Hello,

We sell survey equipment by catalogue to land surveyors, quarries and university departments. Many of them map sites that have no runway and are too big for a multicopter's battery. We want to offer a fixed-wing survey drone that takes off and lands vertically, and expect to sell 100 a year.

It should carry 10 kg of payload at a take-off mass of no more than 30 kg, and fly for two hours with that load, mapping at 20 m/s or faster. The span should be about 4 m. Our customers already charge 44.4 V lithium packs, so it must run on those.

Payloads vary. The bay must take a box of 250 x 160 x 80 mm from below. It must also take our survey camera, which looks straight down: 120 x 120 x 83 mm, 0.58 kg, with four M4 threads on a 96 mm square. Our camera pod needs a free view ahead and down. It has four M3 threads on a 36 mm circle, hangs 238 mm below its mounting face, and must stay at least 100 mm clear of the ground.

Two people take the aircraft out of a van and put it together on site. No piece may be longer than 2.2 m, and assembly should take 20 minutes with hand tools.

It works outdoors all year. It must stand rain to IPX4, and a day in full sun at 40 °C without the wing's surface going wavy. After a vertical landing at 1.5 m/s on hard ground it must be fit to fly again. The crew must be able to stop every motor by radio, even if the autopilot has hung.

Please tell us early if any of these pull against each other.

Regards,
Product management, survey equipment

# The design

## What the brief means in newtons and watt-hours

30 kg less 10 kg of payload, plus 1.7 kg of cameras, leaves a budget of 21.7 kg for the aircraft with its cameras fitted. My estimate comes out heavier: about 23.3 kg without payload, so 33.3 kg at take-off. I size everything for that, a weight of 327 N.

Two packs of 25 Ah hold 2 × 25 × 44.4 = 2,220 Wh. Hover draws about 110 A, or 4.9 kW, which would empty them in 27 minutes. Cruise draws about 20 A, or 890 W. The wing must therefore do the work, and hovering is for minutes only.

## From hover to cruise

| Choice | Option | Verdict |
|---|---|---|
| Transition | Tilt the lift rotors | A 234 mm pitch at 5,000 rpm advances 19.5 m/s, below the 20 m/s asked |
| | Stand on the tail | Centre of gravity 1.6 m up on feet 0.9 m apart tips at 16°; the survey camera faces sideways on the ground |
| | Four fixed lift rotors and a pusher | Chosen; 2.8 kg of lift drives idle in cruise |
| Wing | One piece | 4,005 mm against 2,200 |
| | Two panels on joiners | Chosen; 1,925 mm each |
| Skins | Laminated carbon sandwich | Perhaps 3 kg lighter, but 1,900 lay-ups a year |
| | Formed sheet over carbon spars | Chosen; costs the mass target |

The rotors hang under two booms, 651 mm from the centreline. Their 711 mm discs pass 129 mm ahead of the wing and about 100 mm behind it in plan, so their wash misses it.

## Drives against their loads

- **Lift.** The mean is 327 / 4 = 82 N and 2.7 N m a rotor. The centre of gravity lies nearer the front pair, which needs 2.9 N m against a rated 3. Each rotor reaches 137 N at 5,000 rpm: 4 × 137 / 327 = 1.7 times the weight. A shoulder on the shaft passes the thrust to one of its two 6901 bearings.
- **Pusher.** 890 W × 0.9 at about 5,500 rpm is 1.4 N m against a rated 1.5, so it cruises close to its rating. A 305 mm pitch at 7,000 rpm advances 36 m/s.
- **Ailerons and ruddervators.** At 33 m/s an aileron needs about 667 Pa × 0.036 m² × 0.05 m × 0.3 = 0.36 N m, a ruddervator about 0.35. The servos are rated 0.7 N m and peak at 2.4, through equal 22 mm arms.
- **Camera pod.** Its balanced 0.61 kg head, 5 mm off centre, needs 0.03 N m; each axis gives 0.25.

## Booms that see-saw on the wing

Each boom is built round a 25 x 25 x 1 mm carbon tube. One rotor at full thrust bends it by 137 N × 555 mm, about 110 MPa. Two M6 screws 139 mm apart hold it. With one rotor full and the other idle, the front screw's seat takes 137 × 694 / 139 = 684 N, so thrust passes in bearing through metal bushes and not through glue.

The same case twists the wing by about 84 N m. Carbon liners, the spar web and an inner web form a closed box out to the boom. A solid 6 mm root rib turns the twist into a couple on two joiners 138 mm apart, about 610 N each. The main joiner is a 35 x 31 mm tube. A 3 g gust gives it 163 N × 3 × 0.78 m = 380 N m, or 235 MPa.

## A hole where the belly works hardest

The payload opening is 292 mm long, under the wing. Two plywood sills carry the belly's load past it. Above it, a 3 mm tray with two 16 mm beams takes 10 kg at 4 g at about 22 MPa; birch plywood bears about 30 in compression along its grain.

## Standing on legs and tail

The V-tail points down and its tips are the rear feet, which saves a second gear. In front, a bent bow of 6 mm 7075 takes an estimated 815 N at 1.5 m/s. At its screw holes that is 408 N × 234 mm / 282 mm³ = 340 MPa, below the 480 or so at which 7075-T6 yields. But the holes' edges see about twice as much, so the bow needs more width or thickness there, and its fatigue has to be worked out. With the legs unloaded, the pod clears the ground by 123 mm and the pusher's blades by 100 mm. The legs flex by an estimated 20 mm under the standing weight and 60 mm in that landing, and the nose dips slightly more. To keep the pod 100 mm clear there too, even if they flex a third further than estimated, the legs must stand at least 70 mm taller and be no softer: the nose then dips 92 mm, and 123 + 70 − 92 = 101 mm. Their section and stress have to be worked out anew, as has the tail, which must grow as much or leave the aircraft standing 2.4° nose up.

## Pieces for a hundred aircraft a year

| Pieces | Material | Process, and what it asks |
|---|---|---|
| Fuselage, wing, tail and boom skins | ASA, 0.8 to 1 mm | Thermoformed over the inside, routed; open halves with draft |
| Survey camera's pane | Clear polycarbonate, 1 mm | Thermoformed, routed |
| Frames, ribs, webs, stringers, trays | Birch plywood, 1.5 to 6 mm | Laser; flat, with tabs and half laps; varnished in the fuselage, except where glue follows |
| Joint rings, blocks, mounts, saddles | PA12 | Sintered; no tools, so left and right may differ |
| Ailerons, ruddervators | Cedar | Routed, painted |
| Motor and camera plates, horns | Aluminium 6061 | Laser |
| Bushes, motor cup, propeller washers | Aluminium 6061 | Turned |
| Gear bow | Aluminium 7075 | Laser, two bends of 36 mm radius |
| Controller sink | Aluminium 6063 | Sawn extrusion |
| Tubes, spar caps, liners | Carbon; glass fibre for the joiners' sleeves | Bought |
| Servo covers; gasket and buffers; gear cushions | ASA; foam; EPDM | Laser; flat |
| Power board, hub board | FR4 | Printed circuits |

ASA stands sunlight unpainted, but it grows with warmth and carbon hardly does. The skins are therefore bonded at 40 °C with elastic glue, and stringers part the flat areas that have no carbon liner into strips of about 35 mm.

Motors, propellers, controllers, servos, batteries, autopilot, radios, latches and connectors are bought.

## Wiring and the stop

Each of the five field joints mates a connector as it closes. Each wing's heavy pair and its thinner leads run through the nose and cross the spar web by three 12 mm holes. One latched switch on the power board feeds all five controllers, and the radio's stop output resets it without software.

## Assembly and service

Frames and trays slot together and go into the belly; the harness follows, then the back. Wings are built on their lower skins. On site the tail latches on, the wings slide on and take one M6 screw each, and the booms take two. Payload, batteries, hatches, the tape on their seams and propellers follow. The power board comes out through the battery bay, the avionics through the rear hatch.

## Check against the brief

| Target | Verdict |
|---|---|
| 10 kg payload | Not shown: at 33.3 kg take-off there is 1.7 times that weight in thrust, but the front lift motors hover at 2.9 of their rated 3 N m |
| 30 kg take-off | Missed: about 33.3 kg; at most 6.7 kg of payload keeps it to 30 |
| Two hours, full load | Missed: about 1.8 h estimated, with 2 minutes of hover and a fifth of the charge kept back |
| 20 m/s | To be tested; planned cruise 24 m/s |
| 4 m span | Met, 4,005 mm |
| 44.4 V packs | Met, 12 cells × 3.7 V |
| Payload box | Met; takes 280 x 180 x 90 mm |
| Survey camera | Met, on a plate under the tray; 83 mm deep, with over 100 mm from plate to pane |
| Pod's view | Met; it hangs under the nose, 255 mm ahead of the legs, and sees the pitot tube only at about 50° above level |
| Pod, 100 mm clear | Missed in a 1.5 m/s landing, about 55 mm; about 100 mm standing at full load |
| 2.2 m pieces | Met, 1,925 mm |
| 20 minutes | To be tested |
| IPX4 | Missed; rain can enter by the vents in belly and tail, round the pod's neck and by the servo covers' slots |
| Sun | To be tested; skins should stay fair to about 70 °C |
| 1.5 m/s landing | To be tested with the taller legs; 340 MPa in the present ones, and more at their holes' edges |
| Radio stop | To be tested |
| 100 a year | Not costed; tools, pieces and working hours have to be priced before release |

The formed skins are the main reason that the mass and endurance targets are missed; laminated ones would win back most of it. Will the buyer take 6.7 kg of payload, less what taller legs, the larger tail and rain sealing add, to stay at 30 kg, or more mass, and how far may the two hours shrink? The front lift motors and the pusher have almost no margin at full load: how hot they run on a day of 40 °C has to be worked out before release, and larger ones fitted if that is too much. An open window under the survey camera would let rain into the payload bay, so a clear pane is bonded inside the hatch, lapping it by 8 mm all round. The lift pods are open below, so all five controllers are sealed to IP55. The front and payload hatches have no seal along their sides; weatherproof tape comes with the aircraft, and the crew tapes both seams before each flight on which rain may fall. Varnish keeps the fuselage's plywood from soaking up what still gets in. Rain can also enter by the 5 mm gap round the pod's neck and by the slots in the servo covers: the gap needs a soft boot from the belly to the pod's fixed base, and the servos have to be of a sealed type. Belly and tail have open cooling vents, by which rain can reach the boards. They need baffles, whose shape has to be worked out together with the pusher's cooling air; the images through the pane, that cooling and the whole aircraft in spray then have to be tested. A load deeper than the bay flies with the hatch off, so only in dry weather. With four lift rotors, losing one in hover loses the aircraft, and 33 kg fall on whoever stands below. The manual therefore keeps everyone at least 30 m away, as many drone rules do, and farther than it hovers high, whenever the lift rotors turn, and keeps its path clear of people in transition, when it would fall forward. That doesn't save the aircraft: does the buyer want a second drive on each pod, for at least 2.8 kg more? This stays open until he answers. The model that follows has neither the taller, stronger legs and larger tail nor the vents' baffles, the pod's boot and the sealed servos yet, and mustn't be released without them.

design.py (build123d, millimetres) builds the pieces and their assembly, and ends with product, the parts list, where each made piece names the folder of its shop programs. Its other words: bodies: what moves as one, the first standing still; joins: how the copies of a body hold; joints: a tree, each at 0 in the pose drawn; loops: pins that close a linkage; cables: drawn only; order: each copy with the way it comes from, and how far; show: about six seconds of the product at work; carries: the load of its use; yearly: how many are made in a year; spec: the ratings, loads, sizes and flows of such a product; drives: what moves each axis; tools: tool points with their payload; balances: it walks, flies, swims or balances. Part 1 of 5:

FILE: design.py
"""Lift-plus-cruise survey aircraft of 4 m span. x points to the right wing tip, y to the nose, z up."""
import math
from functools import cache

from build123d import *


BOND, RIM, COAT = 0.1, 0.09, 0.17  # the play of a bonded piece; half the glue line between two skins; room under a fitting for a skin's oversize
SHELL, SKIN, BOOM_SHELL, COVER = 1, 0.8, 0.9, 1  # walls of the fuselage, of wing and tail, of the booms, and of printed fairings
PLY, RIB, WALL, PLATE = 3, 2, 1.4, 3  # frames and trays, ribs and webs, printed walls, aluminium plates
SEAM = 0.4  # gap at a hatch or field joint
DRAFT, BELLY_DRAFT = math.tan(math.radians(2)), math.tan(math.radians(3))  # the full belly has steep flanks
PILOT, SMALL_PILOT = 2.3, 1.7  # for tapping screws of 2.9 and 2.2

# Fuselage. Its z counts from the datum, where the halves part.
DATUM = 380
NOSE, TAIL_END = 712, -1474
FUSELAGE = [  # y, half width, height, depth, fullness above, fullness below
    (NOSE, 0, 0, 0, 2, 2.2), (690, 39, 19, 30, 2, 2.3), (640, 69, 36, 58, 2.1, 2.5), (560, 96, 54, 87, 2.2, 2.8),
    (460, 113, 68, 108, 2.2, 3.1), (300, 124, 80, 123, 2.3, 3.7), (150, 125, 90, 128, 2.6, 4.2), (-85, 116, 107, 125, 3.4, 4.4),
    (-250, 107, 107, 114, 3.4, 3.6), (-420, 92, 102, 97, 3, 2.9), (-600, 78, 93, 80, 2.7, 2.6), (-800, 67, 82, 67, 2.5, 2.5),
    (-1015, 60, 70, 58, 2.4, 2.4), (-1250, 54, 57, 50, 2.3, 2.3), (-1380, 48, 48, 46, 2.1, 2.1), (TAIL_END, 41.5, 41.5, 41.5, 2, 2)]
HATCH_EDGE, TAIL_JOINT = 300, -1015
CENTRE_FRONT, CENTRE_REAR, CENTRE_SILL = 215, -85, 36
REAR_HATCH = (-192, -580, 107, 8)  # front, rear, width, corner radius
LAND = 7  # the land round a hatch reaches so far each way
PAYLOAD_HATCH, PAYLOAD_LAND = (211, -81, -92, 8), 5  # in the belly: front, rear, the z of its long edges, corner radius; its land's reach under it
FIN = (-1165, -1425, 42, 15)  # front, rear, height, half thickness
ANTENNA_D, ANTENNA_HIGH = 39, 60
ANTENNAS = [(240, 87), (-635, 112)]  # y and z of the face that each stands on
RECEIVER_Y, RECEIVER = -132, 52
KEEPER_Y, LATCH_Y, LATCH_W, LATCH_PITCH = -173, -208, 39, 27

# Wing, in its own frame: the chord plane is z = 0.
WING_Z, INCIDENCE = 450, 2
ROOT, TIP = 77, 2002.5
WING_PLAN = [  # x, leading edge, trailing edge
    (60, 196, -336), (100, 188, -303), (150, 178, -270), (200, 167, -243), (260, 151, -218), (325, 139, -198), (390, 131, -185),
    (460, 126.5, -177), (650, 115, -168), (1250, 78.5, -140), (1800, 45, -114), (1850, 40, -111.5), (1885, 30, -110), (1915, 13, -109),
    (1945, -12, -108), (1970, -42, -107), (1990, -73, -106), (TIP, -97, -105)]
SPAR_Y, SPAR_END = 10, 1800  # the spar lies where the wing is thickest
ROOT_THICK, END_THICK, UPPER_SHARE = 55, 21.5, 0.68
AILERON = (1000, -97, 2.2, 1.6, 750, 1, 4.1)  # hinge x, y, z, sweep, length, end gap, slope of its flat underside
TROUGH_Y, TROUGH_X, TROUGH_END, TROUGH_R, TROUGH_Z = 44, 106, 188, 18, 30
BOOM_X, BOOM_SCREWS, CAP_D = 651, (45, -94), 36

# Tail panel, in its own frame: x runs down the panel from the fuselage's centre plane.
TAIL_Z, ANHEDRAL = 400, 41.5
TAIL_SKIN_END, SHOE_R = 578, 4
TAIL_TIP = (TAIL_Z - SHOE_R) / math.sin(math.radians(ANHEDRAL))  # the shoe's rounded edge stands on the floor
TAIL_PLAN = [  # x, leading edge, trailing edge
    (40, -1030, -1410), (68, -1078, -1404), (78, -1102, -1402), (90, -1124, -1400), (106, -1141, -1398), (126, -1153, -1397),
    (160, -1165, -1398), (360, -1218, -1407), (TAIL_SKIN_END, -1275, -1417), (590, -1282, -1417), (TAIL_TIP, -1296, -1415)]
TAIL_SPAR_Y, TAIL_SWEEP = -1200, 11.3  # where the spars would meet; their sweep
TAIL_THICK = (31.5, 17.5)  # at the centre plane and at the skin's end
RUDDERVATOR = (141, -1319, 0, -6.2, 407, 2, 5.4)

# Booms. Each is one shell with its two pods, round a carbon tube. Its z counts from the seam, and a pod's y points away from the wing, from its rotor's axis.
BOOM_SEAM, BOOM, BOOM_FULL, POD_FULL, POD_BLEND = 384, (23, 30, 6), (6, 4), (2, 2.5), 7  # half width, height, depth; fullness above and below; the fillet's reach
FRONT_ROTOR, REAR_ROTOR, MOTOR_Z = 600, -625, 356
FRONT_POD = [(-145, 0, 0, 0), (-122, 22, 9, 11), (-98, 42, 17, 29), (-68, 55, 24, 44), (-35, 59, 28, 50), (0, 54, 28, 47), (30, 42, 22, 37), (54, 25, 13, 23), (70, 0, 0, 0)]  # y, half width, height, depth
REAR_POD = [(-225, 0, 0, 0), (-170, 22, 11, 8), (-120, 36, 18, 24), (-60, 52, 26, 42), (10, 60, 31, 51), (75, 53, 28, 43), (125, 37, 20, 27), (158, 19, 10, 12), (173, 0, 0, 0)]
RIDGE_FADE = (-40, 70)  # between these the boom's ridge sinks into a pod's crown
SADDLE, SADDLE_TAIL = (95, -140), 8  # front and rear end; the width of its tail
ROTOR_ANGLES, PUSHER_ANGLE = (82, -12, -12, 90), 35
LIFT_PROP, CRUISE_PROP = (711, 234), (559, 305)  # diameter and pitch: 28 x 9.2 and 22 x 12 inch
LIFT_MOTOR, CRUISE_MOTOR = (92, 41, 36, 42), (78, 44, 24, 28)  # diameter, length, slots, magnets
MAGNET_T, TOOTH_W, BACK_IRON = 2, {LIFT_MOTOR: 2.4, CRUISE_MOTOR: 3}, {LIFT_MOTOR: 1.6, CRUISE_MOTOR: 2}  # the magnets' thickness, the width of the stator's teeth, and the wall of the steel ring behind the magnets
SPINNER_LONG, SPINNER_WALL, BLADE_SLOT = 18, 1.2, (35, 11)  # the pusher's cap, as wide as its motor; the width and depth of a blade's slot

# Main gear
GEAR_Y, GEAR_TOP, GEAR_T, GEAR_BEND, GEAR_ANGLE = 350, 253, 6, 36, 48  # the feet stand abreast of the mount, so that a landing doesn't twist it
GEAR_FLAT, GEAR_ROOT_W, GEAR_TIP_W, GEAR_SHOULDER, GEAR_EDGE = 66, 58, 16, 10, 0.3  # the taper begins so far past the bend; the break of the cut edges
FOOT_R, FOOT_LONG, FOOT_NECK, FOOT_WALL, FOOT_SOLE = 18, 64, 15, 1.2, 4  # its round end; from that end's middle to its neck; the neck's radius; the wall, and the sole that wears
LEG_WINDOWS, BOW_SLOT = ((30, 100, 11), (110, 190, 9)), (56, 11)  # from, to and width along a leg; in the bow's middle

# Inside the fuselage
NOSE_FRAME, HATCH_FRAME, FRONT_FRAME, REAR_FRAME = 546.5, HATCH_EDGE - PLY / 2, CENTRE_FRONT + PLY / 2, CENTRE_REAR - PLY / 2
BAY_FRAME, ANTENNA_FRAME, AFT_FRAME, BAND = -181.5, -591.5, -790, 22
LONGERON_W, TAIL_LONGERON_W, TAB_X, TAB_W = 12, 8, 36, 24
CARBON_LONGERONS = {1: (8, 6, (69, 67, 44)), -1: (6, 4, (50, 40, 28))}  # under the back and in the belly: outside, bore, and the x at which each touches the skin in front, halfway and behind
SILL_T = 4  # the longerons beside the payload hatch
SILL_Z = PAYLOAD_HATCH[2] + LAND + BOND + SILL_T / 2  # they lie on its land
BATTERY_TRAY_Z, PAYLOAD_TRAY_Z, AVIONICS_TRAY_Z = -70.5, -16.5, -36.5
BATTERY, BATTERY_Y, STRAPS, STRAP_W = (78, 212, 105), 412, (360, 480), 25
INLET_X, INLET_Z, INLET_PITCH = 30, 46, 34  # the battery sockets
HATCH_PIN, HATCH_SCREW, REAR_HATCH_SCREW = (98, 45), (600, 9), -564
GASKET, GASKET_GAP = 1.5, 1  # the front hatch squeezes its foam by a third
SEAL, SEAL_GAP, LID_RIB_X, LID_RIB_H = (5, 4), 2.4, 36, 16  # the rear hatch squeezes its soft tape by two fifths; the ribs that keep it flat
LID_FORMER_Y, LID_FORMER_H, BETWEEN_RIBS = REAR_HATCH_SCREW + 8.5, 12, 2 * (LID_RIB_X - BOND) - PLY  # the former stands just ahead of the screw's boss
WING_INSERT = (8, 12.7)  # the hole and length of a catalogue heat-set insert M6
RING_FRONT, SPIGOT, RING_REAR, SPIGOT_INSET = -966, 25, -1066, 4
SIDE_LATCH_Z, SIDE_KEEPER_SCREWS, SIDE_LATCH_SCREWS, LATCH_PAD, LATCH_GRIP = 10, (33, 43), (-9, -44), (14, 9), 6  # a pad's width and depth; its nuts lie so far under the latch
DOWEL, DOWEL_AT = (6, 24), (47, -14)  # diameter and length; x and z
CORE_Y, CRUISE_ESC_Y, CRUISE_ESC_Z = -1208, -1345, -51
SINK, SINK_FINS, SINK_SCREWS = (52, 82), (5, 6.5, 1.5, 10), (44, 64)  # the fins' number, pitch, thickness and height
CUP_D, CUP_LONG, CUP_WALL, CUP_PLATE, CUP_SCREW_Y = 70, 18, 4, 3, -1464
GEAR_FRAME, GEAR_SCREWS, GEAR_RAIL, CUSHION, CUSHION_GAP = 2 * GEAR_Y - HATCH_FRAME, (116, 38), 16, 3, 2.5  # the screws squeeze the rubber by a sixth
GEAR_BLOCK_Z, GEAR_BOSS_Z, GEAR_WEB, GEAR_TIE, GEAR_TENON, GEAR_TENON_Z = -76, -105, 2.5, (3, 24), (14, 8), -88
GIMBAL_Y, GIMBAL_Z, BALL_R, DAMPERS, DAMPER_H, GIMBAL_PCD = 605, -195, 62, (60, 44), 15, 36
SURVEY_Y, SURVEY, SURVEY_SCREWS, CAMERA_EARS, EAR_W = 65, (120, 120, 83), (96, 96), (60, 144), 14
BEAM_X, BEAM_H, BEAM_T, PAYLOAD_POINTS, PAYLOAD_HATCH_SCREWS, SURVEY_WINDOW, PANE_LAP = 40, 16, 4, (104, 220), ((185, -98), (-55, -98)), 148, 8
PITOT_Y, AIRSPEED_Y, LINK_ANTENNA_Y, SWITCH_AT = 678, 645, -570, (-250, -54)
AUTOPILOT_Y, AUTOPILOT, HUB_Y, RADIO_Y, RADIO_SCREWS, SPACER = -246, (50, 90, 22), -394, -526, (48, 76), 10
BOARD_T, POWER_BOARD, POWER_Z, HUB_BOARD = 2, (170, 76), -16, (84, 200)
POWER_HOLES = [(x, y) for x in (-79, 79) for y in (-33, 33)] + [(-24, 33), (24, 33)]
HUB_HOLES = [(x, y) for x in (-37, 37) for y in (-95, 10, 95)]
POWER_PADS = {"pack 1": (-19, -25), "pack 2": (19, -25), "right": (-55, 25), "left": (55, 25), "tail": (0, 25)}  # seen from the front
POWER_PLUGS = {"feed A": (-49, -20.5), "feed B": (-64, -20.5), "feed payload": (-79, -20.5), "sense": (44, -33), "arming": (57, -33), "stop": (69, -33)}
PAD_PITCH, TERMINAL_H, LUG_H = 22, 10, 3
TERMINAL_PINS, PIN_PITCH, PIN_HOLE = 5, 2.54, 1.5  # a press-fit terminal stands on so many rows of so many pins
CONVERTERS = {"power A": 61, "right aileron": 41, "left ruddervator": 21, "right ruddervator": -4, "left aileron": -24, "power B": -44, "radio": -64, "payload": -84}  # the y of each on the hub board
HUB_PLUGS = {**{name: (35.5, y + 1.5) for name, y in CONVERTERS.items() if name != "payload"}, "feed A": (-35, 30), "feed B": (-35, -24), "feed payload": (-35, -82),
             "outputs": (4, 93), "tail": (-24, 93), "left": (-33.5, 78), "pod": (-17.3, 78), "survey": (2.7, 78), "right": (21.5, 78)}
PORT_PITCH, NOSE_HOLE, DECK_HOLE, FRAME_HOLE = (24, 16), (83, -18), (56, 575), (93, -14)
GROMMET, EYE_Z = (13, 17, 18.4, 21), 4  # bore, groove, tapered lip, flange
EYES_IN = [(REAR_FRAME, 1), (BAY_FRAME, 1), (ANTENNA_FRAME, 1), (AFT_FRAME, 1), (REAR_FRAME, -1), (BAY_FRAME, -1)]  # frame and side of each cable eye
DRAIN, DRAINS = 5, (NOSE_FRAME + 6, GEAR_FRAME + 6, HATCH_FRAME + 8, FRONT_FRAME + 7, *(y - 6 for y in (REAR_FRAME, BAY_FRAME, ANTENNA_FRAME, AFT_FRAME)))  # uphill of each frame

# Inside the wing and tail
CAP_W, CAP_T, ROOT_PLATE = 12, 2, 4
JOINER, JOINER_SLEEVE, JOINER_AT = (35, 31, 1000), (37, 35.15), (-12, 8.4)  # outside, bore, length; y and z
REAR_JOINER, REAR_SLEEVE_D, REAR_JOINER_AT = (16, 13, 470), (18, 16.15), (-150, 3.9)
END_FLOAT, BUFFER, SLEEVE_FLOAT = 3, 4, 1.5  # room beyond each end of a joiner, and the foam that fills it; the rear centre sleeve's room fore and aft
CRADLE_LONG, CRADLE_WALL = 50, 2.5
WING_RIBS = (117, REAR_JOINER[2] / 2 + END_FLOAT + RIB / 2, JOINER[2] / 2 + END_FLOAT + PLY / 2, 990, 1400, 1765)
ROOT_RIB, INNER_WEB_Y, TAIL_RIBS = 6, -139.4, (104, 400)
LINER, LINER_EDGES, CAP_GAPS = 0.5, (17, -141), (0.95, 0.25)  # the carbon sheet, its front and rear edge; from skin to spar cap at root and tip
STRINGER, NOSE_STRIP, STRIP_RISE = 1.5, (6, 4), 0.3  # thickness; width and thickness; the wing's strip lies so far above the seam
FRONT_LINE, NOSE_LINE, BOX_LINE, FLARE_LINE, FILLET_LINE = (112, -1.3), (56, 0), (-68, 0), (-171, 0), (-205, 0)  # the stringers inboard of the boom: y at the centre plane, and sweep
OUTER_NOSE_LINE, MIDDLE_LINE, REAR_LINE, TRAILING_LINE, TIP_LINE = (75, -1.6), (-36, 0.4), (-70, 0.5), (-151, 1.8), (-55, 0.8)  # and outboard of it
FLARE_END, FILLET_END, SERVO_CABLE_Y = 390, 250, -46
WEB_CROSSING, CROSSING_PITCH, CABLE_HOLE, NOSE_CABLES_Y = 565, 24, 12, 82  # where the cables pass from the nose through the spar
WING_SCREW_Z, ROOT_PLUG_AT, BOOM_PLUG_Y, BOOM_PLUG_Z, BLOCK_W, BLOCK_RIB, WELL_D = 25, (108, 9), -36, 432, 45, 4, 40
BLOCK_FOOT, BLOCK_FLOOR, BUSH_D, BUSH_COLLAR, BOOM_WASHER = 437, 447, 11, (20, 8), (18, 6.4, 1.6)  # the z of the boom block's two seats; the collar's diameter and length
SADDLE_SEAT = BLOCK_FOOT - BUSH_COLLAR[1]
BUSH_LONG = BLOCK_FLOOR - BLOCK_FOOT - BOND
LIGHT_AT = (1850, -22)
TAIL_SPAR, TAIL_SPAR_FROM, TAIL_LEAD_AT, SHOE_SLOT = (14, 11, 582), 14, (-1275, 0), 10
TAIL_PIN, TAIL_PIN_FROM, TAIL_PIN_AHEAD = (6, 90), 24, 45  # the incidence pin: diameter and length; where it begins; how far ahead of the spar
FLAP_LIP, FLAP_WEB, HINGE_END, FLAP_EDGE = 4.7, 10, 30, 1  # skin edge and web ahead of the hinge; from a surface's end to its hinge; half its trailing edge
HINGE_D, HINGE_LEG, HINGE_NOTCH, HINGE_BLOCK = 4, 15, 8.6, (8, 7, 6.4)  # hinge points; the block's width, height and length
AILERON_HORN, RUDDERVATOR_HORN, ARM, LINK, HORN_SLOT = 250, 95, 22, 46, (-7, -26, -1.5)
SERVO_BAY, SERVO_BACK, SERVO_COVER_Z, SERVO_LUGS = (-56, 14, 13.2, 69), -38, -13.5, ((-42.5, -19), (-12, 13.5))
SERVO_SOCKET, SERVO_PLUG, SERVO_LEAD_Y = (10.5, 4.5, 16), (7.9, 2.7, 14), 42  # width, height, length; the plug is the three-pin one of 2.54 pitch

# Inside the booms
BOOM_TUBE, TUBE_Z, TUBE_SHORT, TUBE_SEAT = (25, 1, 2), 9.5, 20, 2  # side, wall and corner radius; its middle over the seam; from its end to a rotor's axis; the wall of a seat round it
YOKE_LONG, FORMER_LONG, BOOM_FORMERS, SEAM_LEDGE = 30, 8, (370, 210, -220, -350), 2.5  # a ledge backs the seam, and reaches so far above it
BOOM_SLOT, BOOM_WIRES = (24, 44), (17.3, 14, 4.5)  # under the plug; x, z and pitch of the wires beside the tube
MOUNT_WALLS, MOUNT_WEB, MOUNT_INSERT, MOUNT_BOSS = (-26, -72), (26, 10), (4, 8), (10, 18)  # y of the cross walls; x and y of a web's knee; thread and length; diameter and height

# Drives and connectors
MOTOR_PCD, PROP_PCD, PROP_HUB, PROP_PILOT, PROP_WASHER = 40, 23, 10, 10, (34, 3)
PLATE_PCD, PLATE_CORNER, LEAD_Y = 104, 6, 22  # a motor plate's three screws stand outside the bell
CRUISE_WINDOW, CRUISE_WINDOW_PCD = 12, 56  # the air holes through cup, motor base and bell; their circle in the bell
SPINNER_PLATE, SPINNER_SEAT, SPINNER_THREAD = (42, 5), 24, 7  # diameter and thickness; from the axis to the heads of the cap's two screws; the depth of their threads
ESC, ESC_Y, ESC_EARS = (30, 72, 19), -26, (40, -7)
PLUG, PLUG_FLANGE, PLUG_PITCH, PLUG_SUNK, PLUG_BACK, PLUG_POLES = (40, 13), (57, 16), 49, 2.8, 16, 12

BODY = Pos(0, 0, DATUM)
WING = Pos(0, 0, WING_Z) * Rot(INCIDENCE, 0, 0)
TAIL = Pos(0, 0, TAIL_Z) * Rot(0, ANHEDRAL, 0)
LOW, HIGH = (Align.CENTER, Align.CENTER, Align.MIN), (Align.CENTER, Align.CENTER, Align.MAX)


# ---------------------------------------------------------------- curves, surfaces and places

def smooth(rows, x):
    """The row at x, on curves through the given rows that never overshoot them."""
    k = max(0, min(len(rows) - 2, sum(r[0] <= x for r in rows) - 1))
    step = lambda i: rows[i + 1][0] - rows[i][0]
    t, out = (x - rows[k][0]) / step(k), []
    for c in range(1, len(rows[0])):
        rate = lambda i: (rows[i + 1][c] - rows[i][c]) / step(i)

        def slope(i):
            if i in (0, len(rows) - 1):
                return rate(min(i, len(rows) - 2))
            a, b = 2 * step(i) + step(i - 1), step(i) + 2 * step(i - 1)
            return (a + b) / (a / rate(i - 1) + b / rate(i)) if rate(i - 1) * rate(i) > 0 else 0

        out.append((1 - t) ** 2 * ((1 + 2 * t) * rows[k][c] + t * step(k) * slope(k)) + t * t * ((3 - 2 * t) * rows[k + 1][c] + (t - 1) * step(k) * slope(k + 1)))
    return out


def steps(a, b, count):
    return [a + (b - a) * k / count for k in range(count + 1)]


def border(inside, a, b):
    """Where inside() stops being true on the way from a to b."""
    for _ in range(30):
        a, b = ((a + b) / 2, b) if inside((a + b) / 2) else (a, (a + b) / 2)
    return b


def spot(place, x=0, y=0, z=0):
    return (place * Pos(x, y, z)).position


def way(place, x=0, y=0, z=0):
    return spot(place, x, y, z) - place.position


def across(place, flip="x"):
    """The same place on the left side, for a piece that is mirrored or symmetric along its own axis flip."""
    p, m = Plane(place), lambda v: Vector(-v.X, v.Y, v.Z)
    return Plane(m(p.origin), m(p.x_dir) * (-1 if flip == "x" else 1), m(p.z_dir) * (-1 if flip == "z" else 1)).location


def both(place, flip="x"):
    return [place, across(place, flip)]


def slab(x=(-2100, 2100), y=(-1600, 800), z=(-400, 600)):
    return Solid.make_box(*(abs(b - a) for a, b in (x, y, z)), Plane((min(x), min(y), min(z))))


def lines(*points):
    return [Edge.make_line(a, b) for a, b in zip(points, points[1:])]


def curve(points, tangents=None):
    return Edge.make_spline([Vector(p) for p in points], tangents, parameters=list(range(len(points))), scale=False)


def left_hand(right):
    with BuildPart() as piece:
        add(right.mirror(Plane.YZ))
    return piece.part


def inward(at, y, inset):
    """The half width, height and depth that at(y) gives, inset square to their curves."""
    slopes = [math.atan2(a - b, 0.2) for a, b in zip(at(y - 0.2)[:3], at(y))]
    return [at(y + inset * math.sin(s))[i] - inset * math.cos(s) for i, s in enumerate(slopes)]


@cache
def hull_row(y, inset=0):
    """Half width, height, depth and the two fullnesses of the fuselage at y, inset below its surface."""
    rows = [(math.sqrt(NOSE - r[0]), *r[1:]) for r in FUSELAGE]
    at = lambda v: smooth(rows, math.sqrt(max(NOSE - v, 0)))
    return [*inward(at, y, inset), *at(y)[3:]]


def hull_x(y, z, inset=0):
    """Half width of the fuselage at the height z."""
    w, up, down, n_up, n_down = hull_row(y, inset)
    h, n, draft = (up, n_up, DRAFT) if z > 0 else (down, n_down, BELLY_DRAFT)
    return (w - draft * abs(z)) * max(1 - (abs(z) / h) ** n, 0) ** (1 / n)


def hull_z(x, y, side=1, inset=0):
    """Height of the back (side 1) or belly (side -1)."""
    return side * border(lambda z: hull_x(y, side * z, inset) > abs(x), 0, 200)


def arch_points(w, h, n, count=20, draft=DRAFT):
    """Half an oval from +x over its crown to -x; n = 2 is an ellipse, more is fuller."""
    turns = [(math.cos(a), math.sin(a)) for a in steps(0, math.pi, count)]
    reach = [(abs(c) ** n + abs(s) ** n) ** (-1 / n) for c, s in turns]
    return [((w - draft * abs(h) * r * s) * r * c, h * r * s) for r, (c, s) in zip(reach, turns)]


def arch(y, side, inset=0, rim=0):
    w, up, down, n_up, n_down = hull_row(y, inset)
    points = [Vector(x, y, z) for x, z in (arch_points(w, up, n_up) if side > 0 else arch_points(w, -down, n_down, draft=BELLY_DRAFT))]
    points[0].Z = points[-1].Z = side * rim
    return curve(points)


def hull_stations(front, rear):
    a, b = (math.sqrt(NOSE - y) for y in (front, rear))
    us = steps(a, b, max(round((b - a) / 0.6), 5))
    ends = lambda p, q: [p + (q - p) * f for f in (0.2, 0.55)]  # closer at both ends
    return [NOSE - u * u for u in sorted([*us, *ends(*us[:2]), *ends(us[-1], us[-2])])]


@cache
def half_hull(front, rear, side, inset=0, rim=RIM):
    """The solid back or belly between two stations."""
    arches = [arch(y, side, inset, rim) for y in hull_stations(min(front, NOSE - inset - 0.15), rear)]
    return Solid.make_loft([Wire([a, *lines(a @ 1, a @ 0)]) for a in arches])


def hull_wire(y, inset):
    return Wire([arch(y, 1, inset), arch(y, -1, inset)])


@cache
def hull(front, rear, inset):
    return Solid.make_loft([hull_wire(y, inset) for y in hull_stations(front, rear)])


def hull_shell(front, rear, side, inset=0):
    return half_hull(front, rear, side, inset) - half_hull(front + 2, rear - 2, side, inset + SHELL, -0.3)


def on_hull(y, z, x=None):
    """A place on the right flank at the height z, or on back or belly (z = 1 or -1) at x: its z points out and its x forward."""
    if x is None:
        at = lambda dy, dz: Vector(hull_x(y + dy, z + dz), y + dy, z + dz)
    else:
        at = lambda dy, dx: Vector(x - z * dx, y + dy, hull_z(x - z * dx, y + dy, z))
    ahead = (at(2, 0) - at(-2, 0)).normalized()
    return Plane(at(0, 0), ahead, ahead.cross(at(0, 2) - at(0, -2))).location


def wing_row(x):
    """Leading edge, crest, trailing edge, height and depth of the wing at x."""
    lead, trail = smooth(WING_PLAN, x)
    thick, crest = ROOT_THICK + (END_THICK - ROOT_THICK) * (x - ROOT) / (SPAR_END - ROOT), SPAR_Y
    end_lead, end_trail = smooth(WING_PLAN, SPAR_END)
    if x > SPAR_END:
        out = (x - SPAR_END) / (TIP - SPAR_END)
        share = (end_lead - SPAR_Y) / (end_lead - end_trail) + 0.15 * out
        crest, thick = lead - share * (lead - trail), thick + (4.8 - thick) * out ** 3
    return lead, crest, trail, thick * UPPER_SHARE, thick * (1 - UPPER_SHARE)


def tail_row(x):
    lead, trail = smooth(TAIL_PLAN, x)
    half = (TAIL_THICK[0] + (TAIL_THICK[1] - TAIL_THICK[0]) * x / TAIL_SKIN_END) / 2
    half -= (half - SHOE_R) * (max(x - TAIL_SKIN_END, 0) / (TAIL_TIP - TAIL_SKIN_END)) ** 2
    return lead, TAIL_SPAR_Y - x * math.tan(math.radians(TAIL_SWEEP)), trail, half, half


def nose(c, share):
    """Height of the nose over its greatest, at c of the way from crest to leading edge. The flatter side is fuller, so that its radius comes nearer to the other's."""
    return math.sqrt(max(1 - c * c, 0)) * (1 + 3.3 * max(0.5 - share, 0) * c ** 4)


def foil_z(row, x, y, side, inset=0):
    """The aerofoil: a round nose and crest, and a straight run to the trailing edge. The section is"""
    lead, crest, trail, up, down = row(x)
    h = up if side > 0 else down
    if y >= crest:
        return side * (h - inset) * nose((y - crest) / (lead - inset - crest), h / (up + down))
    s = (crest - y) / (crest - trail - min(inset, SKIN))
    return side * (SKIN - inset + (h - SKIN) * (1 - s * s / 0.64 if s < 0.4 else 1.25 * (1 - s)))


def foil_curve(row, x, side, inset=0, rim=0, end=None):
    """One side of the section at x, from the leading edge to the trailing edge or to end."""
    lead, crest, trail, up, down = row(x)
    sweep, points = (row(x + 0.1)[0] - row(x - 0.1)[0]) / 0.2, []
    long, high = lead - SKIN * math.hypot(1, sweep) - crest, foil_z(row, x, crest, side, SKIN)
    inner = lambda a: Vector(x, crest + long * math.cos(a), math.copysign(1, a) * high * nose(math.cos(a), (up if side > 0 else down) / (up + down)))
    for a in (0, 0.07, 0.16, 0.28, 0.42, 0.58, 0.75, 0.94, 1.14, 1.35, math.pi / 2):  # the wall keeps its thickness round the nose
        out = (inner(a + 0.01) - inner(a - 0.01)).cross(Vector(side, 0, 0)).normalized()
        points.append(inner(a) + out * (SKIN - inset) * math.hypot(1, sweep * math.cos(a) * out.Y))
    points += [Vector(x, y, foil_z(row, x, y, side, inset)) for y in steps(crest, trail + min(inset, SKIN) if end is None else end, 8)[1:]]
    points[0].Z = side * rim
    run = [0, *(sum((b - a).length for a, b in zip(points[:k], points[1:k + 1])) for k in range(1, len(points)))]
    return Edge.make_spline(points, parameters=[r / run[-1] for r in run])


WING_STATIONS = (92, 112, 138, 170, 210, 260, 320, 390, 470, 560, 660, 780, 910, 1050, 1190, 1330, 1460, 1560, 1630, 1685, 1730, 1770, 1805, 1835, 1862, 1888, 1912, 1934, 1954, 1971, 1985, 1995)
TAIL_STATIONS = (52, 60, 68, 76, 85, 95, 107, 122, 141, 165, 197, 238, 290, 340, 390, 440, 485, 520, 545, 562, 572)


@cache
def half_foil(row, stations, side, inset=0, rim=RIM):
    sides = [foil_curve(row, x, side, inset, rim) for x in stations]
    foot = lambda c: [Vector((c @ 1).X, (c @ 1).Y, side * rim)] * (not inset)
    return Solid.make_loft([Wire([c, *lines(c @ 1, *foot(c), c @ 0)]) for c in sides])


def foil_wire(row, x, inset, end=None):
    up, down = (foil_curve(row, x, side, inset, end=end) for side in (1, -1))
    return Wire([up, *lines(up @ 1, down @ 1), down])


@cache
def foil(row, start, stop, inset, end=None):
    """A solid length of wing or tail, inset below its surface."""
    return Solid.make_loft([foil_wire(row, x, inset, end) for x in steps(start, stop, 5)])


def hinge_place(flap):
    """x runs outward along the hinge, y forward."""
    return Pos(*flap[:3]) * Rot(0, 0, flap[3])


def root_trim(row, place, side, ys, least):
    """Points along which a skin is cut to clear the fuselage."""
    into = BODY.inverse() * place
    o, ex, ey, ez = into.position, way(into, x=1), way(into, y=1), way(into, z=1)

    def buried(x, y):
        heights = [foil_z(row, x, y, side), foil_z(row, x, y, side, SKIN)]
        return any(abs(p.X) < hull_x(round(p.Y), p.Z, -SEAM) for p in (o + ex * x + ey * y + ez * z for z in heights))

    return [(max(border(lambda x: buried(x, y), least - 1, 130) + SEAM, least), y) for y in ys]


def pod_row(rows, y, inset=0):
    """Half width, height and depth of a pod at y."""
    middle, half = (rows[0][0] + rows[-1][0]) / 2, (rows[-1][0] - rows[0][0]) / 2
    table = [(math.asin((r[0] - middle) / half), *r[1:]) for r in rows]
    return inward(lambda v: smooth(table, math.asin(max(-1, min(1, (v - middle) / half)))), y, inset)


def blended(a, b):
    """The larger of two lengths, with a fillet where they are nearly alike."""
    reach = min(POD_BLEND, a, b)
    return max(a, b) + (max(reach - abs(a - b), 0) ** 2 / (4 * reach) if reach > 0 else 0)


@cache
def boom_row(y, inset):
    """Half width, height and depth of the boom at y, and those of the pod that swells from it."""
    rows, v = (FRONT_POD, y - FRONT_ROTOR) if y > 0 else (REAR_POD, REAR_ROTOR - y)
    sunk = min(max((v - RIDGE_FADE[0]) / (RIDGE_FADE[1] - RIDGE_FADE[0]), 0), 1)
    return [max(size * (1 - sunk * sunk) - inset, 0) for size in BOOM], [max(size, 0) for size in pod_row(rows, v, inset)]


def boom_point(y, side, inset, turn):
    """x and z of the shell's top (side 1) or bottom; turn runs from 0 at the right seam over the crown to pi at the left."""
    k, (boom, pod) = 1 if side > 0 else 2, boom_row(y, inset)
    wide = blended(boom[0], pod[0])
    out = Vector(wide * math.cos(turn), blended(boom[k], pod[k]) * math.sin(turn)).normalized()
    reach = lambda sizes, n: (abs(out.X / sizes[0]) ** n + abs(out.Y / sizes[k]) ** n) ** (-1 / n) if min(sizes[0], sizes[k]) > 0 else 0
    p = out * blended(reach(boom, BOOM_FULL[k - 1]), reach(pod, POD_FULL[k - 1]))
    return p.X * (1 - BELLY_DRAFT * p.Y / wide), side * p.Y


def boom_z(x, y, side, inset=0):
    """How far the shell's top or bottom stands from the seam."""
    return side * boom_point(y, side, inset, border(lambda turn: boom_point(y, side, inset, turn)[0] > abs(x), 0, math.pi / 2))[1]


def boom_arch(y, side, inset=0, rim=0):
    points = [Vector(x, y, z) for x, z in (boom_point(y, side, inset, turn) for turn in steps(0, math.pi, 28))]
    points[0].Z = points[-1].Z = side * rim
    return curve(points)


def boom_body(section, inset):
    """Both pods, each lofted from its tip through the wires that section(y) gives, and the plain boom between them."""
    tip, front_pod, rear_pod = (0.3, 1.2, 3, 6, 10.5, 16.5, 24, 33, 44), (56, 69, *range(83, 168, 14), *range(177, 248, 7)), (*range(57, 403, 15), *range(412, 441, 7))
    front = [section(FRONT_ROTOR + FRONT_POD[-1][0] - inset - s) for s in (*tip, *front_pod)]
    rear = [section(REAR_ROTOR - REAR_POD[-1][0] + inset + s) for s in (*tip, *rear_pod)]
    return Solid.make_loft(front) + Solid.make_loft([front[-1], rear[-1]], ruled=True) + Solid.make_loft(rear)


@cache
def half_boom(side, inset=0, rim=RIM):
    closed = lambda a: Wire([a, *lines(a @ 1, a @ 0)])
    return boom_body(lambda y: closed(boom_arch(y, side, inset, rim)), inset)


def hump_z(x, y):
    """The top of the centre section: the back, blended into the wing's upper surface."""
    lead = wing_row(ROOT)[0]
    wing = WING_Z - DATUM + y * math.tan(math.radians(INCIDENCE)) + (foil_z(wing_row, ROOT, y, 1) if y < lead else 0.5 * (lead - y))
    back, blend = hull_z(x, y), 7 * min(1, (y - CENTRE_REAR + 1) / 40)
    return max(wing, back) + max(blend - abs(wing - back), 0) ** 2 / (4 * blend)


def hump(half, inset, floor):
    ys = [CENTRE_REAR + BOND + inset, -60, -30, 0, 30, 60, 88, 114, 137, 156, 171, 183, 193, 203, CENTRE_FRONT - BOND - inset]
    tops = [curve([(x, y, hump_z(x, y) - inset * 1.15) for x in steps(half, -half, 10)]) for y in ys]
    return Solid.make_loft([Wire([t, *lines(t @ 1, (-half, y, floor), (half, y, floor), t @ 0)]) for t, y in zip(tops, ys)])


def blade(diameter, pitch, hand):
    """One twisted blade along +x. It thrusts toward -z when it turns by hand about +z."""
    rows = [(0.04, 0.075, 8), (0.11, 0.085, 7), (0.2, 0.135, 5.5), (0.33, 0.18, 4.6), (0.5, 0.172, 3.8), (0.68, 0.138, 3), (0.84, 0.098, 2.2), (0.95, 0.06, 1.5), (1, 0.022, 1)]
    sections = []
    for share, chord, thick in rows:
        r, c = share * diameter / 2, chord * diameter / 2 * math.sqrt(LIFT_PROP[0] / diameter)
        twist = math.degrees(math.atan(pitch / (2 * math.pi * r))) * min(max(share - 0.06, 0) / 0.27, 1) ** 2
        place = Plane((r, 0, PROP_HUB / 2), Vector(0, 1, 0).rotate(Axis.X, -hand * twist), (1, 0, 0))
        faces = [curve([(c / 2 * math.cos(a), side * thick / 2 * math.sin(a), 0) for a in steps(0, math.pi, 6)]) for side in (1, -1)]
        sections.append(place * Wire(faces))
    return Solid.make_loft(sections)


def grid(sizes):
    return [(sx * sizes[0] / 2, sy * sizes[1] / 2) for sx in (1, -1) for sy in (1, -1)]


def ring(pcd):
    return grid((pcd / math.sqrt(2),) * 2)


def peg(place, d, z0, z1):
    return place * Solid.make_cylinder(d / 2, abs(z1 - z0), Plane((0, 0, min(z0, z1))))


def window(w, h, r, place=Pos()):
    return place * Face(Wire.make_rect(w, h).fillet_2d(r, Wire.make_rect(w, h).vertices()))


def disc(d, x=0, y=0):
    return Pos(x, y) * Face(Wire.make_circle(d / 2))


def prism(face, z0, z1):
    return Solid.extrude(Pos(0, 0, z0) * face, (0, 0, z1 - z0))


def on_wing(x, y, side):
    at = lambda dy: Vector(x, y + dy, foil_z(wing_row, x, y + dy, side))
    ahead = (at(2) - at(-2)).normalized()
    return Plane(at(0), ahead, Vector(side, 0, 0).cross(ahead)).location


def on_cone(angle):
    out = Vector(1, 0, 0).rotate(Axis.Y, -angle)
    at = lambda y: out * (border(lambda r: abs(out.X * r) < hull_x(y, out.Z * r), 0, 60) + COAT) + Vector(0, y, 0)
    ahead = (at(CUP_SCREW_Y + 2) - at(CUP_SCREW_Y - 2)).normalized()
    return Plane(at(CUP_SCREW_Y), ahead, (out - ahead * out.dot(ahead)).normalized()).location


# Places in the fuselage's frame
SPINE_Z = hull_row(KEEPER_Y)[1] + COAT
HATCH_SCREW_AT = on_hull(*HATCH_SCREW)
TAIL_LATCHES = [p * Pos(0, 0, 2 * BOND) for p in (*both(on_hull(TAIL_JOINT, SIDE_LATCH_Z), "y"), on_hull(TAIL_JOINT, -1, 0))]  # on both flanks
DOWELS_AT = both(Pos(DOWEL_AT[0], TAIL_JOINT + SPIGOT, DOWEL_AT[1]) * Rot(-90, 0, 0))  # their middles
REAR_SCREW_AT, LINK_ANTENNA_AT, ARMING_AT = on_hull(REAR_HATCH_SCREW, 1, 0), on_hull(LINK_ANTENNA_Y, -1, 0), on_hull(*SWITCH_AT)
CUP_SCREWS_AT = [on_cone(a) for a in (45, 135, 225, 315)]
WING_IN_BODY, TAIL_IN_BODY = BODY.inverse() * WING, BODY.inverse() * TAIL
TAIL_PLUG_AT = Plane((0, TAIL_JOINT + SPIGOT, 0), (1, 0, 0), (0, -1, 0)).location
CRUISE_ESC_AT = Pos(0, CRUISE_ESC_Y, CRUISE_ESC_Z)
POWER_BOARD_AT = Plane((0, FRONT_FRAME + PLY / 2 + SPACER, POWER_Z), (-1, 0, 0), (0, 1, 0)).location  # upright, its screws facing the battery bay
PAYLOAD_SCREWS_AT = [p for y, z in PAYLOAD_HATCH_SCREWS for p in both(on_hull(y, z))]
TRAY_AT = Pos(0, 0, AVIONICS_TRAY_Z + PLY / 2)
# Places in the wing's and the tail's frame
ALONG_X = Rot(0, 90, 0)
ROOT_PLUG = Plane((ROOT + SEAM / 2, *ROOT_PLUG_AT), (0, 1, 0), (1, 0, 0)).location
WING_SCREW = Pos(0, TROUGH_Y, WING_SCREW_Z) * ALONG_X
LEVEL = WING.inverse()  # for what stands upright in the wing
BOOM_PLUG = Plane((BOOM_X, BOOM_PLUG_Y, BOOM_PLUG_Z), (0, 1, 0), (0, 0, -1)).location
CAPS_AT = [on_wing(BOOM_X, spot(LEVEL, BOOM_X, y, WING_Z + 20).Y, 1) for y in BOOM_SCREWS]
LIGHT_PLACE = on_wing(*LIGHT_AT, -1)
TAIL_SPAR_AT = Pos(0, TAIL_SPAR_Y) * Rot(0, 0, -TAIL_SWEEP) * ALONG_X
TAIL_PIN_AT = Pos(0, TAIL_PIN_AHEAD) * TAIL_SPAR_AT
TAIL_LEAD = Pos(0, *TAIL_LEAD_AT) * ALONG_X
MAIN_LINE = Pos(0, *JOINER_AT) * ALONG_X
AILERON_BAY, RUDDERVATOR_BAY = hinge_place(AILERON) * Pos(AILERON_HORN), hinge_place(RUDDERVATOR) * Pos(RUDDERVATOR_HORN)
BAY_SIZE = (SERVO_BAY[1] - SERVO_BAY[0], SERVO_BAY[3] - SERVO_BAY[2])
BAY_MIDDLE = Pos((SERVO_BAY[0] + SERVO_BAY[1]) / 2, (SERVO_BAY[2] + SERVO_BAY[3]) / 2)
BAY_SCREWS = [BAY_MIDDLE * Pos(p) for p in grid((BAY_SIZE[0] - 8, BAY_SIZE[1] - 8))]
BAY_SOCKET = Plane((SERVO_BAY[0] + WALL, SERVO_LEAD_Y, 0), (0, 1, 0), (1, 0, 0)).location  # its mouth is flush with the frame's inside


def plug_block(place, side):
    """The boss for a socket (side -1) or a plug (side 1) behind the joint's face."""
    return place * slab((-33, 33), (-12, 12), (side * SEAM / 2, side * 14))


def plug_seat(place, side):
    return [place * slab((-PLUG_FLANGE[0] / 2 - 0.3, PLUG_FLANGE[0] / 2 + 0.3), (-PLUG_FLANGE[1] / 2 - 0.3, PLUG_FLANGE[1] / 2 + 0.3), (-side, side * (PLUG_SUNK + 2))),
            place * slab((-PLUG[0] / 2 - 0.4, PLUG[0] / 2 + 0.4), (-PLUG[1] / 2 - 0.4, PLUG[1] / 2 + 0.4), (0, side * 22)),
            *(peg(place * Pos(s * PLUG_PITCH / 2), PILOT, 0, side * 15) for s in (1, -1))]


# ---------------------------------------------------------------- fuselage shells

def shell(front, rear, side, openings=(), holes=(), keep=None):
    """A formed half of the fuselage, with routed openings and holes (place, diameter) drilled square to it."""
    with BuildPart() as piece:
        add(hull_shell(front, rear, side))
        if keep:
            add(prism(keep, -200, 200), mode=Mode.INTERSECT)
        if openings:
            with BuildSketch():
                add(openings)
            extrude(amount=200, both=True, mode=Mode.SUBTRACT)
        for place, d in holes:
            add(peg(place, d, -8, 8), mode=Mode.SUBTRACT)
    return piece.part


def hatch_outline(grow):
    front, rear, w, r = REAR_HATCH
    return window(w + 2 * grow, front - rear + 2 * grow, r + grow, Pos(0, (front + rear) / 2))


def payload_outline(grow):
    front, rear, sill, r = PAYLOAD_HATCH
    right, left = (curve([(s * (hull_x(y, sill) + grow), y, 0) for y in steps(front + grow, rear - grow, 4)]) for s in (1, -1))
    edge = Wire([right, left, *lines(right @ 0, left @ 0), *lines(right @ 1, left @ 1)])
    return Face(edge.fillet_2d(r + grow, edge.vertices()))

def latch_holes(xs, side):
    return [(p * Pos(x), 3.4) for x in xs for p in (TAIL_LATCHES[:2] if side > 0 else TAIL_LATCHES[2:])]


def vents(y):
    return [window(6, 40, 2.9, Pos(x, y)) for x in (-12, 0, 12)]


def camera_outline(grow):  # the survey camera's plate, with its four ears
    with BuildSketch() as outline:
        RectangleRounded(SURVEY[0] + 2 * grow, SURVEY[1] + 2 * grow, 10 + grow)
        with GridLocations(CAMERA_EARS[0], 0, 2, 1):
            SlotCenterToCenter(CAMERA_EARS[1], EAR_W + 2 * grow, rotation=90)
    return outline.sketch.face()


def belly_cuts():
    return [payload_outline(0), disc(60, 0, GIMBAL_Y), disc(8.2, 0, PITOT_Y), *vents(-680), *(disc(DRAIN, 0, y) for y in DRAINS),
            *(disc(5.5, x, GEAR_Y + y) for x, y in grid(GEAR_SCREWS))], [(LINK_ANTENNA_AT, 8.2), (ARMING_AT, 12.2), *latch_holes(SIDE_KEEPER_SCREWS, -1)]


def make_belly():
    return shell(NOSE, TAIL_JOINT + SEAM / 2, -1, *belly_cuts())


def payload_hatch_cuts():
    return [window(SURVEY_WINDOW, SURVEY_WINDOW, 30, Pos(0, SURVEY_Y))], [(p, 3.4) for p in PAYLOAD_SCREWS_AT]


def make_payload_hatch():
    """It shuts the payload bay, all but the cameras' window. A load that is deeper than the bay flies without it."""
    front, rear, sill, _ = PAYLOAD_HATCH
    with BuildPart() as piece:
        add(shell(front + 20, rear - 20, -1, *payload_hatch_cuts(), keep=payload_outline(-SEAM)))
        split(bisect_by=Plane.XY.offset(sill), keep=Keep.BOTTOM)
    return piece.part


def make_survey_pane():
    """A clear pane, bonded inside the payload hatch, that keeps rain out of the cameras' window."""
    front, rear, *_ = PAYLOAD_HATCH
    wide = SURVEY_WINDOW + 2 * PANE_LAP
    with BuildPart() as piece:
        add(hull_shell(front + 20, rear - 20, -1, INSIDE))
        add(prism(window(wide, wide, 30 + PANE_LAP, Pos(0, SURVEY_Y)), -200, 200), mode=Mode.INTERSECT)
    return piece.part


def back_cuts():
    joiner = WING_IN_BODY * Pos(100, *REAR_JOINER_AT) * ALONG_X
    return ([hatch_outline(0), *(disc(25.4, 0, y) for y, _ in ANTENNAS), disc(8, 0, RECEIVER_Y + 12)],
            [*latch_holes(SIDE_KEEPER_SCREWS, 1), *((Pos(s * LATCH_PITCH / 2, KEEPER_Y, SPINE_Z), 3.2) for s in (1, -1)), *((p, REAR_SLEEVE_D[0] + 2 * SLEEVE_FLOAT + 1) for p in both(joiner))])


def make_back():
    with BuildPart() as piece:
        add(shell(HATCH_EDGE, TAIL_JOINT + SEAM / 2, 1, *back_cuts()))
        add(slab(y=(CENTRE_REAR, CENTRE_FRONT), z=(CENTRE_SILL, 200)), mode=Mode.SUBTRACT)
    return piece.part


def front_hatch_cuts():
    return [], [(p, 3.4) for p in both(HATCH_SCREW_AT)]


def make_front_hatch():
    return shell(NOSE, HATCH_EDGE + SEAM, 1, *front_hatch_cuts())


def rear_hatch_cuts():
    return [], [(REAR_SCREW_AT, 3.4), *((Pos(s * LATCH_PITCH / 2, LATCH_Y, SPINE_Z), 3.2) for s in (1, -1))]


def make_rear_hatch():
    return shell(REAR_HATCH[0] + 20, REAR_HATCH[1] - 20, 1, *rear_hatch_cuts(), keep=hatch_outline(-SEAM))


def tail_top_cuts():
    return [], [*latch_holes(SIDE_LATCH_SCREWS, 1), *((p, 3.4) for p in CUP_SCREWS_AT[:2])]


def make_tail_cone_top():
    return shell(TAIL_JOINT - SEAM / 2, TAIL_END, 1, *tail_top_cuts())


def controller_opening():  # the cruise controller goes up through it, ears and all
    with BuildSketch() as opening, Locations((0, CRUISE_ESC_Y)):
        RectangleRounded(ESC[0] + 3, ESC[1] + 3, 4)
        with Locations((0, ESC_EARS[1])):
            RectangleRounded(ESC_EARS[0] + 10, 11, 4)
    return opening.sketch.face()


def tail_bottom_cuts():  # the cone's air inlet and outlet, and the ways for spars, pins and servo leads
    spar, pin, lead = (TAIL_IN_BODY * line * Pos(0, 0, z) for line, z in ((TAIL_SPAR_AT, 68), (TAIL_PIN_AT, 68), (TAIL_LEAD, 65)))
    return ([*vents(-1140), *vents(-1425), controller_opening()],
            [*((p, TAIL_SPAR[0] + 0.4) for p in both(spar)), *((p, TAIL_PIN[0] + 0.4) for p in both(pin)), *((p, 10) for p in both(lead)), *((p, 3.4) for p in CUP_SCREWS_AT[2:]),
             *latch_holes(SIDE_LATCH_SCREWS, -1)])


def make_tail_cone_bottom():
    return shell(TAIL_JOINT - SEAM / 2, TAIL_END, -1, *tail_bottom_cuts())


def fin_body(inset):
    front, rear, high, half = FIN

    def row(z):
        f = max(z, 0) / high
        lead, trail = front - 95 * f ** 1.6 - 4 * inset, rear + 12 * f ** 2 + 22 * inset
        return lead, lead - 0.28 * (lead - trail), trail, *[half * math.sqrt(1 - 0.993 * f * f) - inset] * 2

    slope = math.degrees(math.atan2(hull_z(0, front) - hull_z(0, rear), front - rear))
    base = Pos(0, rear, hull_z(0, rear)) * Rot(slope, 0, 0) * Pos(0, -rear) * Rot(0, -90, 0)
    return base * Solid.make_loft([foil_wire(row, z, 0) for z in (-10 - inset, 0, 10, 19, 27, 33, 37.5, 40.3, 41.5, high)[:7 if inset else 10]])


def make_fin():
    with BuildPart() as piece:
        add(fin_body(0))
        add(fin_body(COVER), mode=Mode.SUBTRACT)
        add(hull(FIN[0] + 30, FIN[1] - 20, -COAT), mode=Mode.SUBTRACT)
    return piece.part


def make_centre_section():
    """The top of the fuselage between the wing roots: it carries the main joiner and passes its load to two frames."""
    front, rear = CENTRE_FRONT - BOND, CENTRE_REAR + BOND
    under = lambda drop: [spot(WING_IN_BODY, 0, y, foil_z(wing_row, ROOT, y, -1) - drop) for y in (-95, -60, -25, 10, 45, 80, 110, 135, 155, 170, 182, 189)]
    above = lambda drop, x0, x1: Solid.extrude(Pos(x0) * Face(Wire([curve(u := under(drop)), *lines(u[-1], (0, 194 + drop, u[-1].Z + 2), (0, 194 + drop, 150), (0, u[0].Y, 150), u[0])])), (x1 - x0, 0, 0))
    outside = hump(ROOT, 0, CENTRE_SILL + BOND)
    shoulder = (hull(front + 10, rear - 10, 0) & slab((ROOT, 140), (rear, front), (CENTRE_SILL + BOND, 150))) - above(SEAM + 0.3, ROOT - 1, 141)
    pocket = (hull(front + 10, rear - 10, COVER) & slab((ROOT - 5, 140), (rear + COVER, front - COVER), (0, 150))) - above(SEAM + 2.2, ROOT - 6, 141)
    with BuildPart() as piece:
        add([outside, shoulder, shoulder.mirror(Plane.YZ)])
        add([hump(ROOT - 2.5, COVER, 0), pocket, pocket.mirror(Plane.YZ)], mode=Mode.SUBTRACT)
        for joiner in both(WING_IN_BODY * MAIN_LINE):
            add(peg(joiner, JOINER_SLEEVE[0] + 5, ROOT - 16, ROOT - 1))
            add(peg(joiner, JOINER_SLEEVE[0] + 2 * BOND, 0, ROOT + 1), mode=Mode.SUBTRACT)
        for screw in both(WING_IN_BODY * WING_SCREW):
            hole, long = WING_INSERT
            add(peg(screw, 2 * hole, ROOT - long - 3, ROOT - 1))
            add([peg(screw, hole, ROOT - long, ROOT + 1), peg(screw, 6.4, ROOT - long - 4, ROOT)], mode=Mode.SUBTRACT)
        for plug in both(WING_IN_BODY * ROOT_PLUG):
            add(plug_block(plug, -1))
            add(plug_seat(plug, -1), mode=Mode.SUBTRACT)
    return piece.part


def antenna_base(y, top):
    with BuildPart() as piece:
        add(peg(Pos(0, y), ANTENNA_D, hull_z(0, y) - 10, top))
        add(hull(y + 30, y - 30, -COAT), mode=Mode.SUBTRACT)
        add(peg(Pos(0, y), 25, hull_z(0, y) - 6, top - 1))
        add([peg(Pos(0, y), 20, 0, top - 7), peg(Pos(0, y), 8.4, 0, top)], mode=Mode.SUBTRACT)
    return piece.part


def make_front_antenna_base():
    return antenna_base(*ANTENNAS[0])


def make_rear_antenna_base():
    return antenna_base(*ANTENNAS[1])


# ---------------------------------------------------------------- inside the fuselage

INSIDE = SHELL + BOND


def hull_face(y, inset):
    return Face(Rot(-90, 0, 0) * Pos(0, -y) * hull_wire(y, inset))


def cable_eye(y, side):
    return side * (round(hull_x(y, EYE_Z, BAND)) - GROMMET[1] / 2), EYE_Z


LONGERON_ENDS = (REAR_FRAME - PLY / 2 - 1, RING_FRONT + 1)


def longeron_touch(y, side):
    """The middle of a right carbon longeron near y, and the way from there to the skin."""
    d, _, (a, b, c) = CARBON_LONGERONS[side]
    t = (y - LONGERON_ENDS[0]) / (LONGERON_ENDS[1] - LONGERON_ENDS[0])
    x = a * (1 - t) * (1 - 2 * t) + 4 * b * t * (1 - t) + c * t * (2 * t - 1)
    at = lambda dx, dy: Vector(x + dx, y + dy, hull_z(x + dx, y + dy, side, SHELL))
    out = (at(1, 0) - at(-1, 0)).cross(at(0, 1) - at(0, -1)).normalized() * side
    return at(0, 0) - out * (d / 2 + COAT), out


def carbon_longeron(side, hand):
    """A straight tube, sprung into the skin's curve and bonded all along it. The four carry the tail's loads past the rear hatch: 1,000 N each in a landing of 5 g."""
    path = curve([longeron_touch(y, side)[0] for y in steps(*LONGERON_ENDS, 16)])
    with BuildPart() as piece:
        with BuildSketch(Plane(path @ 0, (Vector(0, 0, 1).cross(path % 0)), path % 0)):
            Circle(CARBON_LONGERONS[side][0] / 2)
            Circle(CARBON_LONGERONS[side][1] / 2, mode=Mode.SUBTRACT)
        sweep(path=path)
    return piece.part if hand > 0 else left_hand(piece.part)


def longeron_notches(y, side):
    """They open toward the skin, and the way that the skin comes from."""
    (p, out), wide = longeron_touch(y, side), CARBON_LONGERONS[side][0] + 0.6
    slot = lambda x, angle: window(4 * wide, wide, wide / 2 - 0.01, Pos(x, p.Z) * Rot(0, 0, angle) * Pos(1.5 * wide))
    return [slot(s * p.X, angle) for s in (1, -1) for angle in (90 * side, math.degrees(math.atan2(out.Z, s * out.X)))]


def frame(y, bars=(), tray_z=(), top=None, holes=()):
    """A ring with solid bars between two heights, notches for the longerons, slots for the tabs of trays, and eyes for cables."""
    narrow = y + math.copysign(PLY / 2, y)
    with BuildPart() as piece:
        with BuildSketch():
            add(hull_face(narrow, INSIDE))
            add(hull_face(narrow, BAND).cut(*(window(400, b - a, 1, Pos(0, (a + b) / 2)) for a, b in bars)) if bars else hull_face(narrow, BAND), mode=Mode.SUBTRACT)
            if top:
                with Locations((0, top + 100)):
                    Rectangle(400, 200, mode=Mode.SUBTRACT)
            with GridLocations(2 * (hull_x(narrow, 0, INSIDE) - 0.3), 0, 2, 1):
                Rectangle(2 * LONGERON_W, PLY + 2 * BOND, mode=Mode.SUBTRACT)
            if BAY_FRAME < y < HATCH_FRAME:
                with Locations((0, SILL_Z)), GridLocations(2 * hull_x(narrow, SILL_Z - SILL_T / 2, INSIDE), 0, 2, 1):
                    Rectangle(2 * LONGERON_W, SILL_T + 2 * BOND, mode=Mode.SUBTRACT)
            if y < LONGERON_ENDS[0]:
                add([*longeron_notches(y, 1), *longeron_notches(y, -1)], mode=Mode.SUBTRACT)
            for z in tray_z:
                with Locations((TAB_X, z), (-TAB_X, z)):
                    Rectangle(TAB_W + 2 * BOND, PLY + 2 * BOND, mode=Mode.SUBTRACT)
            for eye in (cable_eye(*at) for at in EYES_IN if at[0] == y):
                with Locations(eye):
                    Circle(GROMMET[1] / 2 + 5)
                    Circle(GROMMET[1] / 2, mode=Mode.SUBTRACT)
            if holes:
                add(holes, mode=Mode.SUBTRACT)
        extrude(amount=PLY / 2, both=True)
    return piece.part


def make_nose_frame():
    return frame(NOSE_FRAME, [(-120, 80)], (BATTERY_TRAY_Z, 0), 18, [window(96, 38, 12, Pos(0, -36)), *(disc(11, s * NOSE_HOLE[0], NOSE_HOLE[1]) for s in (1, -1))])


def make_hatch_frame():
    sockets = [f for s in (1, -1) for f in (window(23, 12, 1, Pos(s * INLET_X, INLET_Z)), *(disc(3.4, s * INLET_X + t * INLET_PITCH / 2, INLET_Z) for t in (1, -1)), disc(4.3, s * HATCH_PIN[0], HATCH_PIN[1]))]
    return frame(HATCH_FRAME, [(-130, -58), (30, 100)], (BATTERY_TRAY_Z,), holes=[*sockets, *gear_mortises(), window(70, 18, 8, Pos(0, -94))])


def gear_mortises():
    return [window(GEAR_TENON[0] + 2 * BOND, GEAR_TENON[1] + 2 * BOND, 0.1, Pos(s * GEAR_SCREWS[0] / 2, GEAR_TENON_Z)) for s in (1, -1)]


def make_gear_frame():
    """A half frame under the battery tray, from longeron to longeron. It shares the gear's load with the hatch frame."""
    seat = BATTERY_TRAY_Z - PLY / 2 - BOND
    return frame(GEAR_FRAME, [(-130, seat)], top=-PLY / 2 - BOND, holes=[*gear_mortises(), window(60, 14, 6, Pos(0, -93)), window(2 * BATTERY[0] + 4, 20, 0.5, Pos(0, seat + 10))])


def make_front_frame():
    """It carries the power board; the cables pass over the board's top edge, and beside it."""
    holes = [*(disc(3.4, -x, POWER_Z + y) for x, y in POWER_HOLES), *(disc(12, s * FRAME_HOLE[0], FRAME_HOLE[1]) for s in (1, -1)), *(window(62, 18, 8, Pos(x, 1)) for x in (-38, 38))]
    return frame(FRONT_FRAME, [(POWER_Z - POWER_BOARD[1] / 2 - 2, POWER_Z + POWER_BOARD[1] / 2 + 2), (40, 100)], (PAYLOAD_TRAY_Z,), holes=[*holes, window(130, 30, 8, Pos(0, -54))])


def make_rear_frame():
    return frame(REAR_FRAME, [(PAYLOAD_TRAY_Z - BAND / 2, PAYLOAD_TRAY_Z + BAND / 2), (40, 120)], (PAYLOAD_TRAY_Z,), holes=[window(100, 28, 12, Pos(0, 70))])


def make_bay_frame():
    return frame(BAY_FRAME, [(-48, -25), (52, 120)], (AVIONICS_TRAY_Z,), holes=[window(100, 22, 10, Pos(0, 75))])


def make_antenna_frame():
    return frame(ANTENNA_FRAME, [(-90, -25)], (AVIONICS_TRAY_Z,))


def make_aft_frame():
    return frame(AFT_FRAME)


def longeron(front, rear, width, thick=PLY, touch=PLY / 2):
    """A flat strip whose edge follows the skin at the height touch."""
    outer, inner = (curve([(hull_x(y, touch, INSIDE) - w, y, 0) for y in hull_stations(front, rear)]) for w in (0.03, width - 0.4))
    with BuildPart() as piece:
        with BuildSketch():
            add(Face(Wire([outer, inner, *lines(outer @ 0, inner @ 0), *lines(outer @ 1, inner @ 1)])))
        extrude(amount=thick / 2, both=True)
    return piece.part


def make_longeron():
    """It backs the seam between belly and back, and is the sill of the front hatch."""
    return longeron(NOSE_FRAME + PLY / 2 - BOND, RING_FRONT + BOND, LONGERON_W)


def make_tail_longeron():
    """It backs the tail cone's seam, from the joint's spigot to the motor ring."""
    return longeron(RING_REAR - BOND, TAIL_END + CUP_LONG + 2 + BOND, TAIL_LONGERON_W)


def make_payload_sill():
    """It carries the belly's push and pull past the payload hatch, and runs on to the next frame at each end. Glue fills the wedge between its edge and the skin."""
    return longeron(HATCH_FRAME - PLY / 2 - BOND, BAY_FRAME + PLY / 2 + BOND, LONGERON_W, SILL_T, SILL_Z - SILL_T / 2)


def tray(front, rear, width, holes):
    """A floor between two frames, with two tabs into each."""
    with BuildPart() as piece:
        with BuildSketch():
            with Locations((0, (front + rear) / 2)):
                RectangleRounded(width, front - rear - PLY - 2 * BOND, 22)
                with GridLocations(2 * TAB_X, 0, 2, 1):
                    Rectangle(TAB_W, front - rear + PLY)
            add(holes, mode=Mode.SUBTRACT)
        extrude(amount=PLY / 2, both=True)
    return piece.part
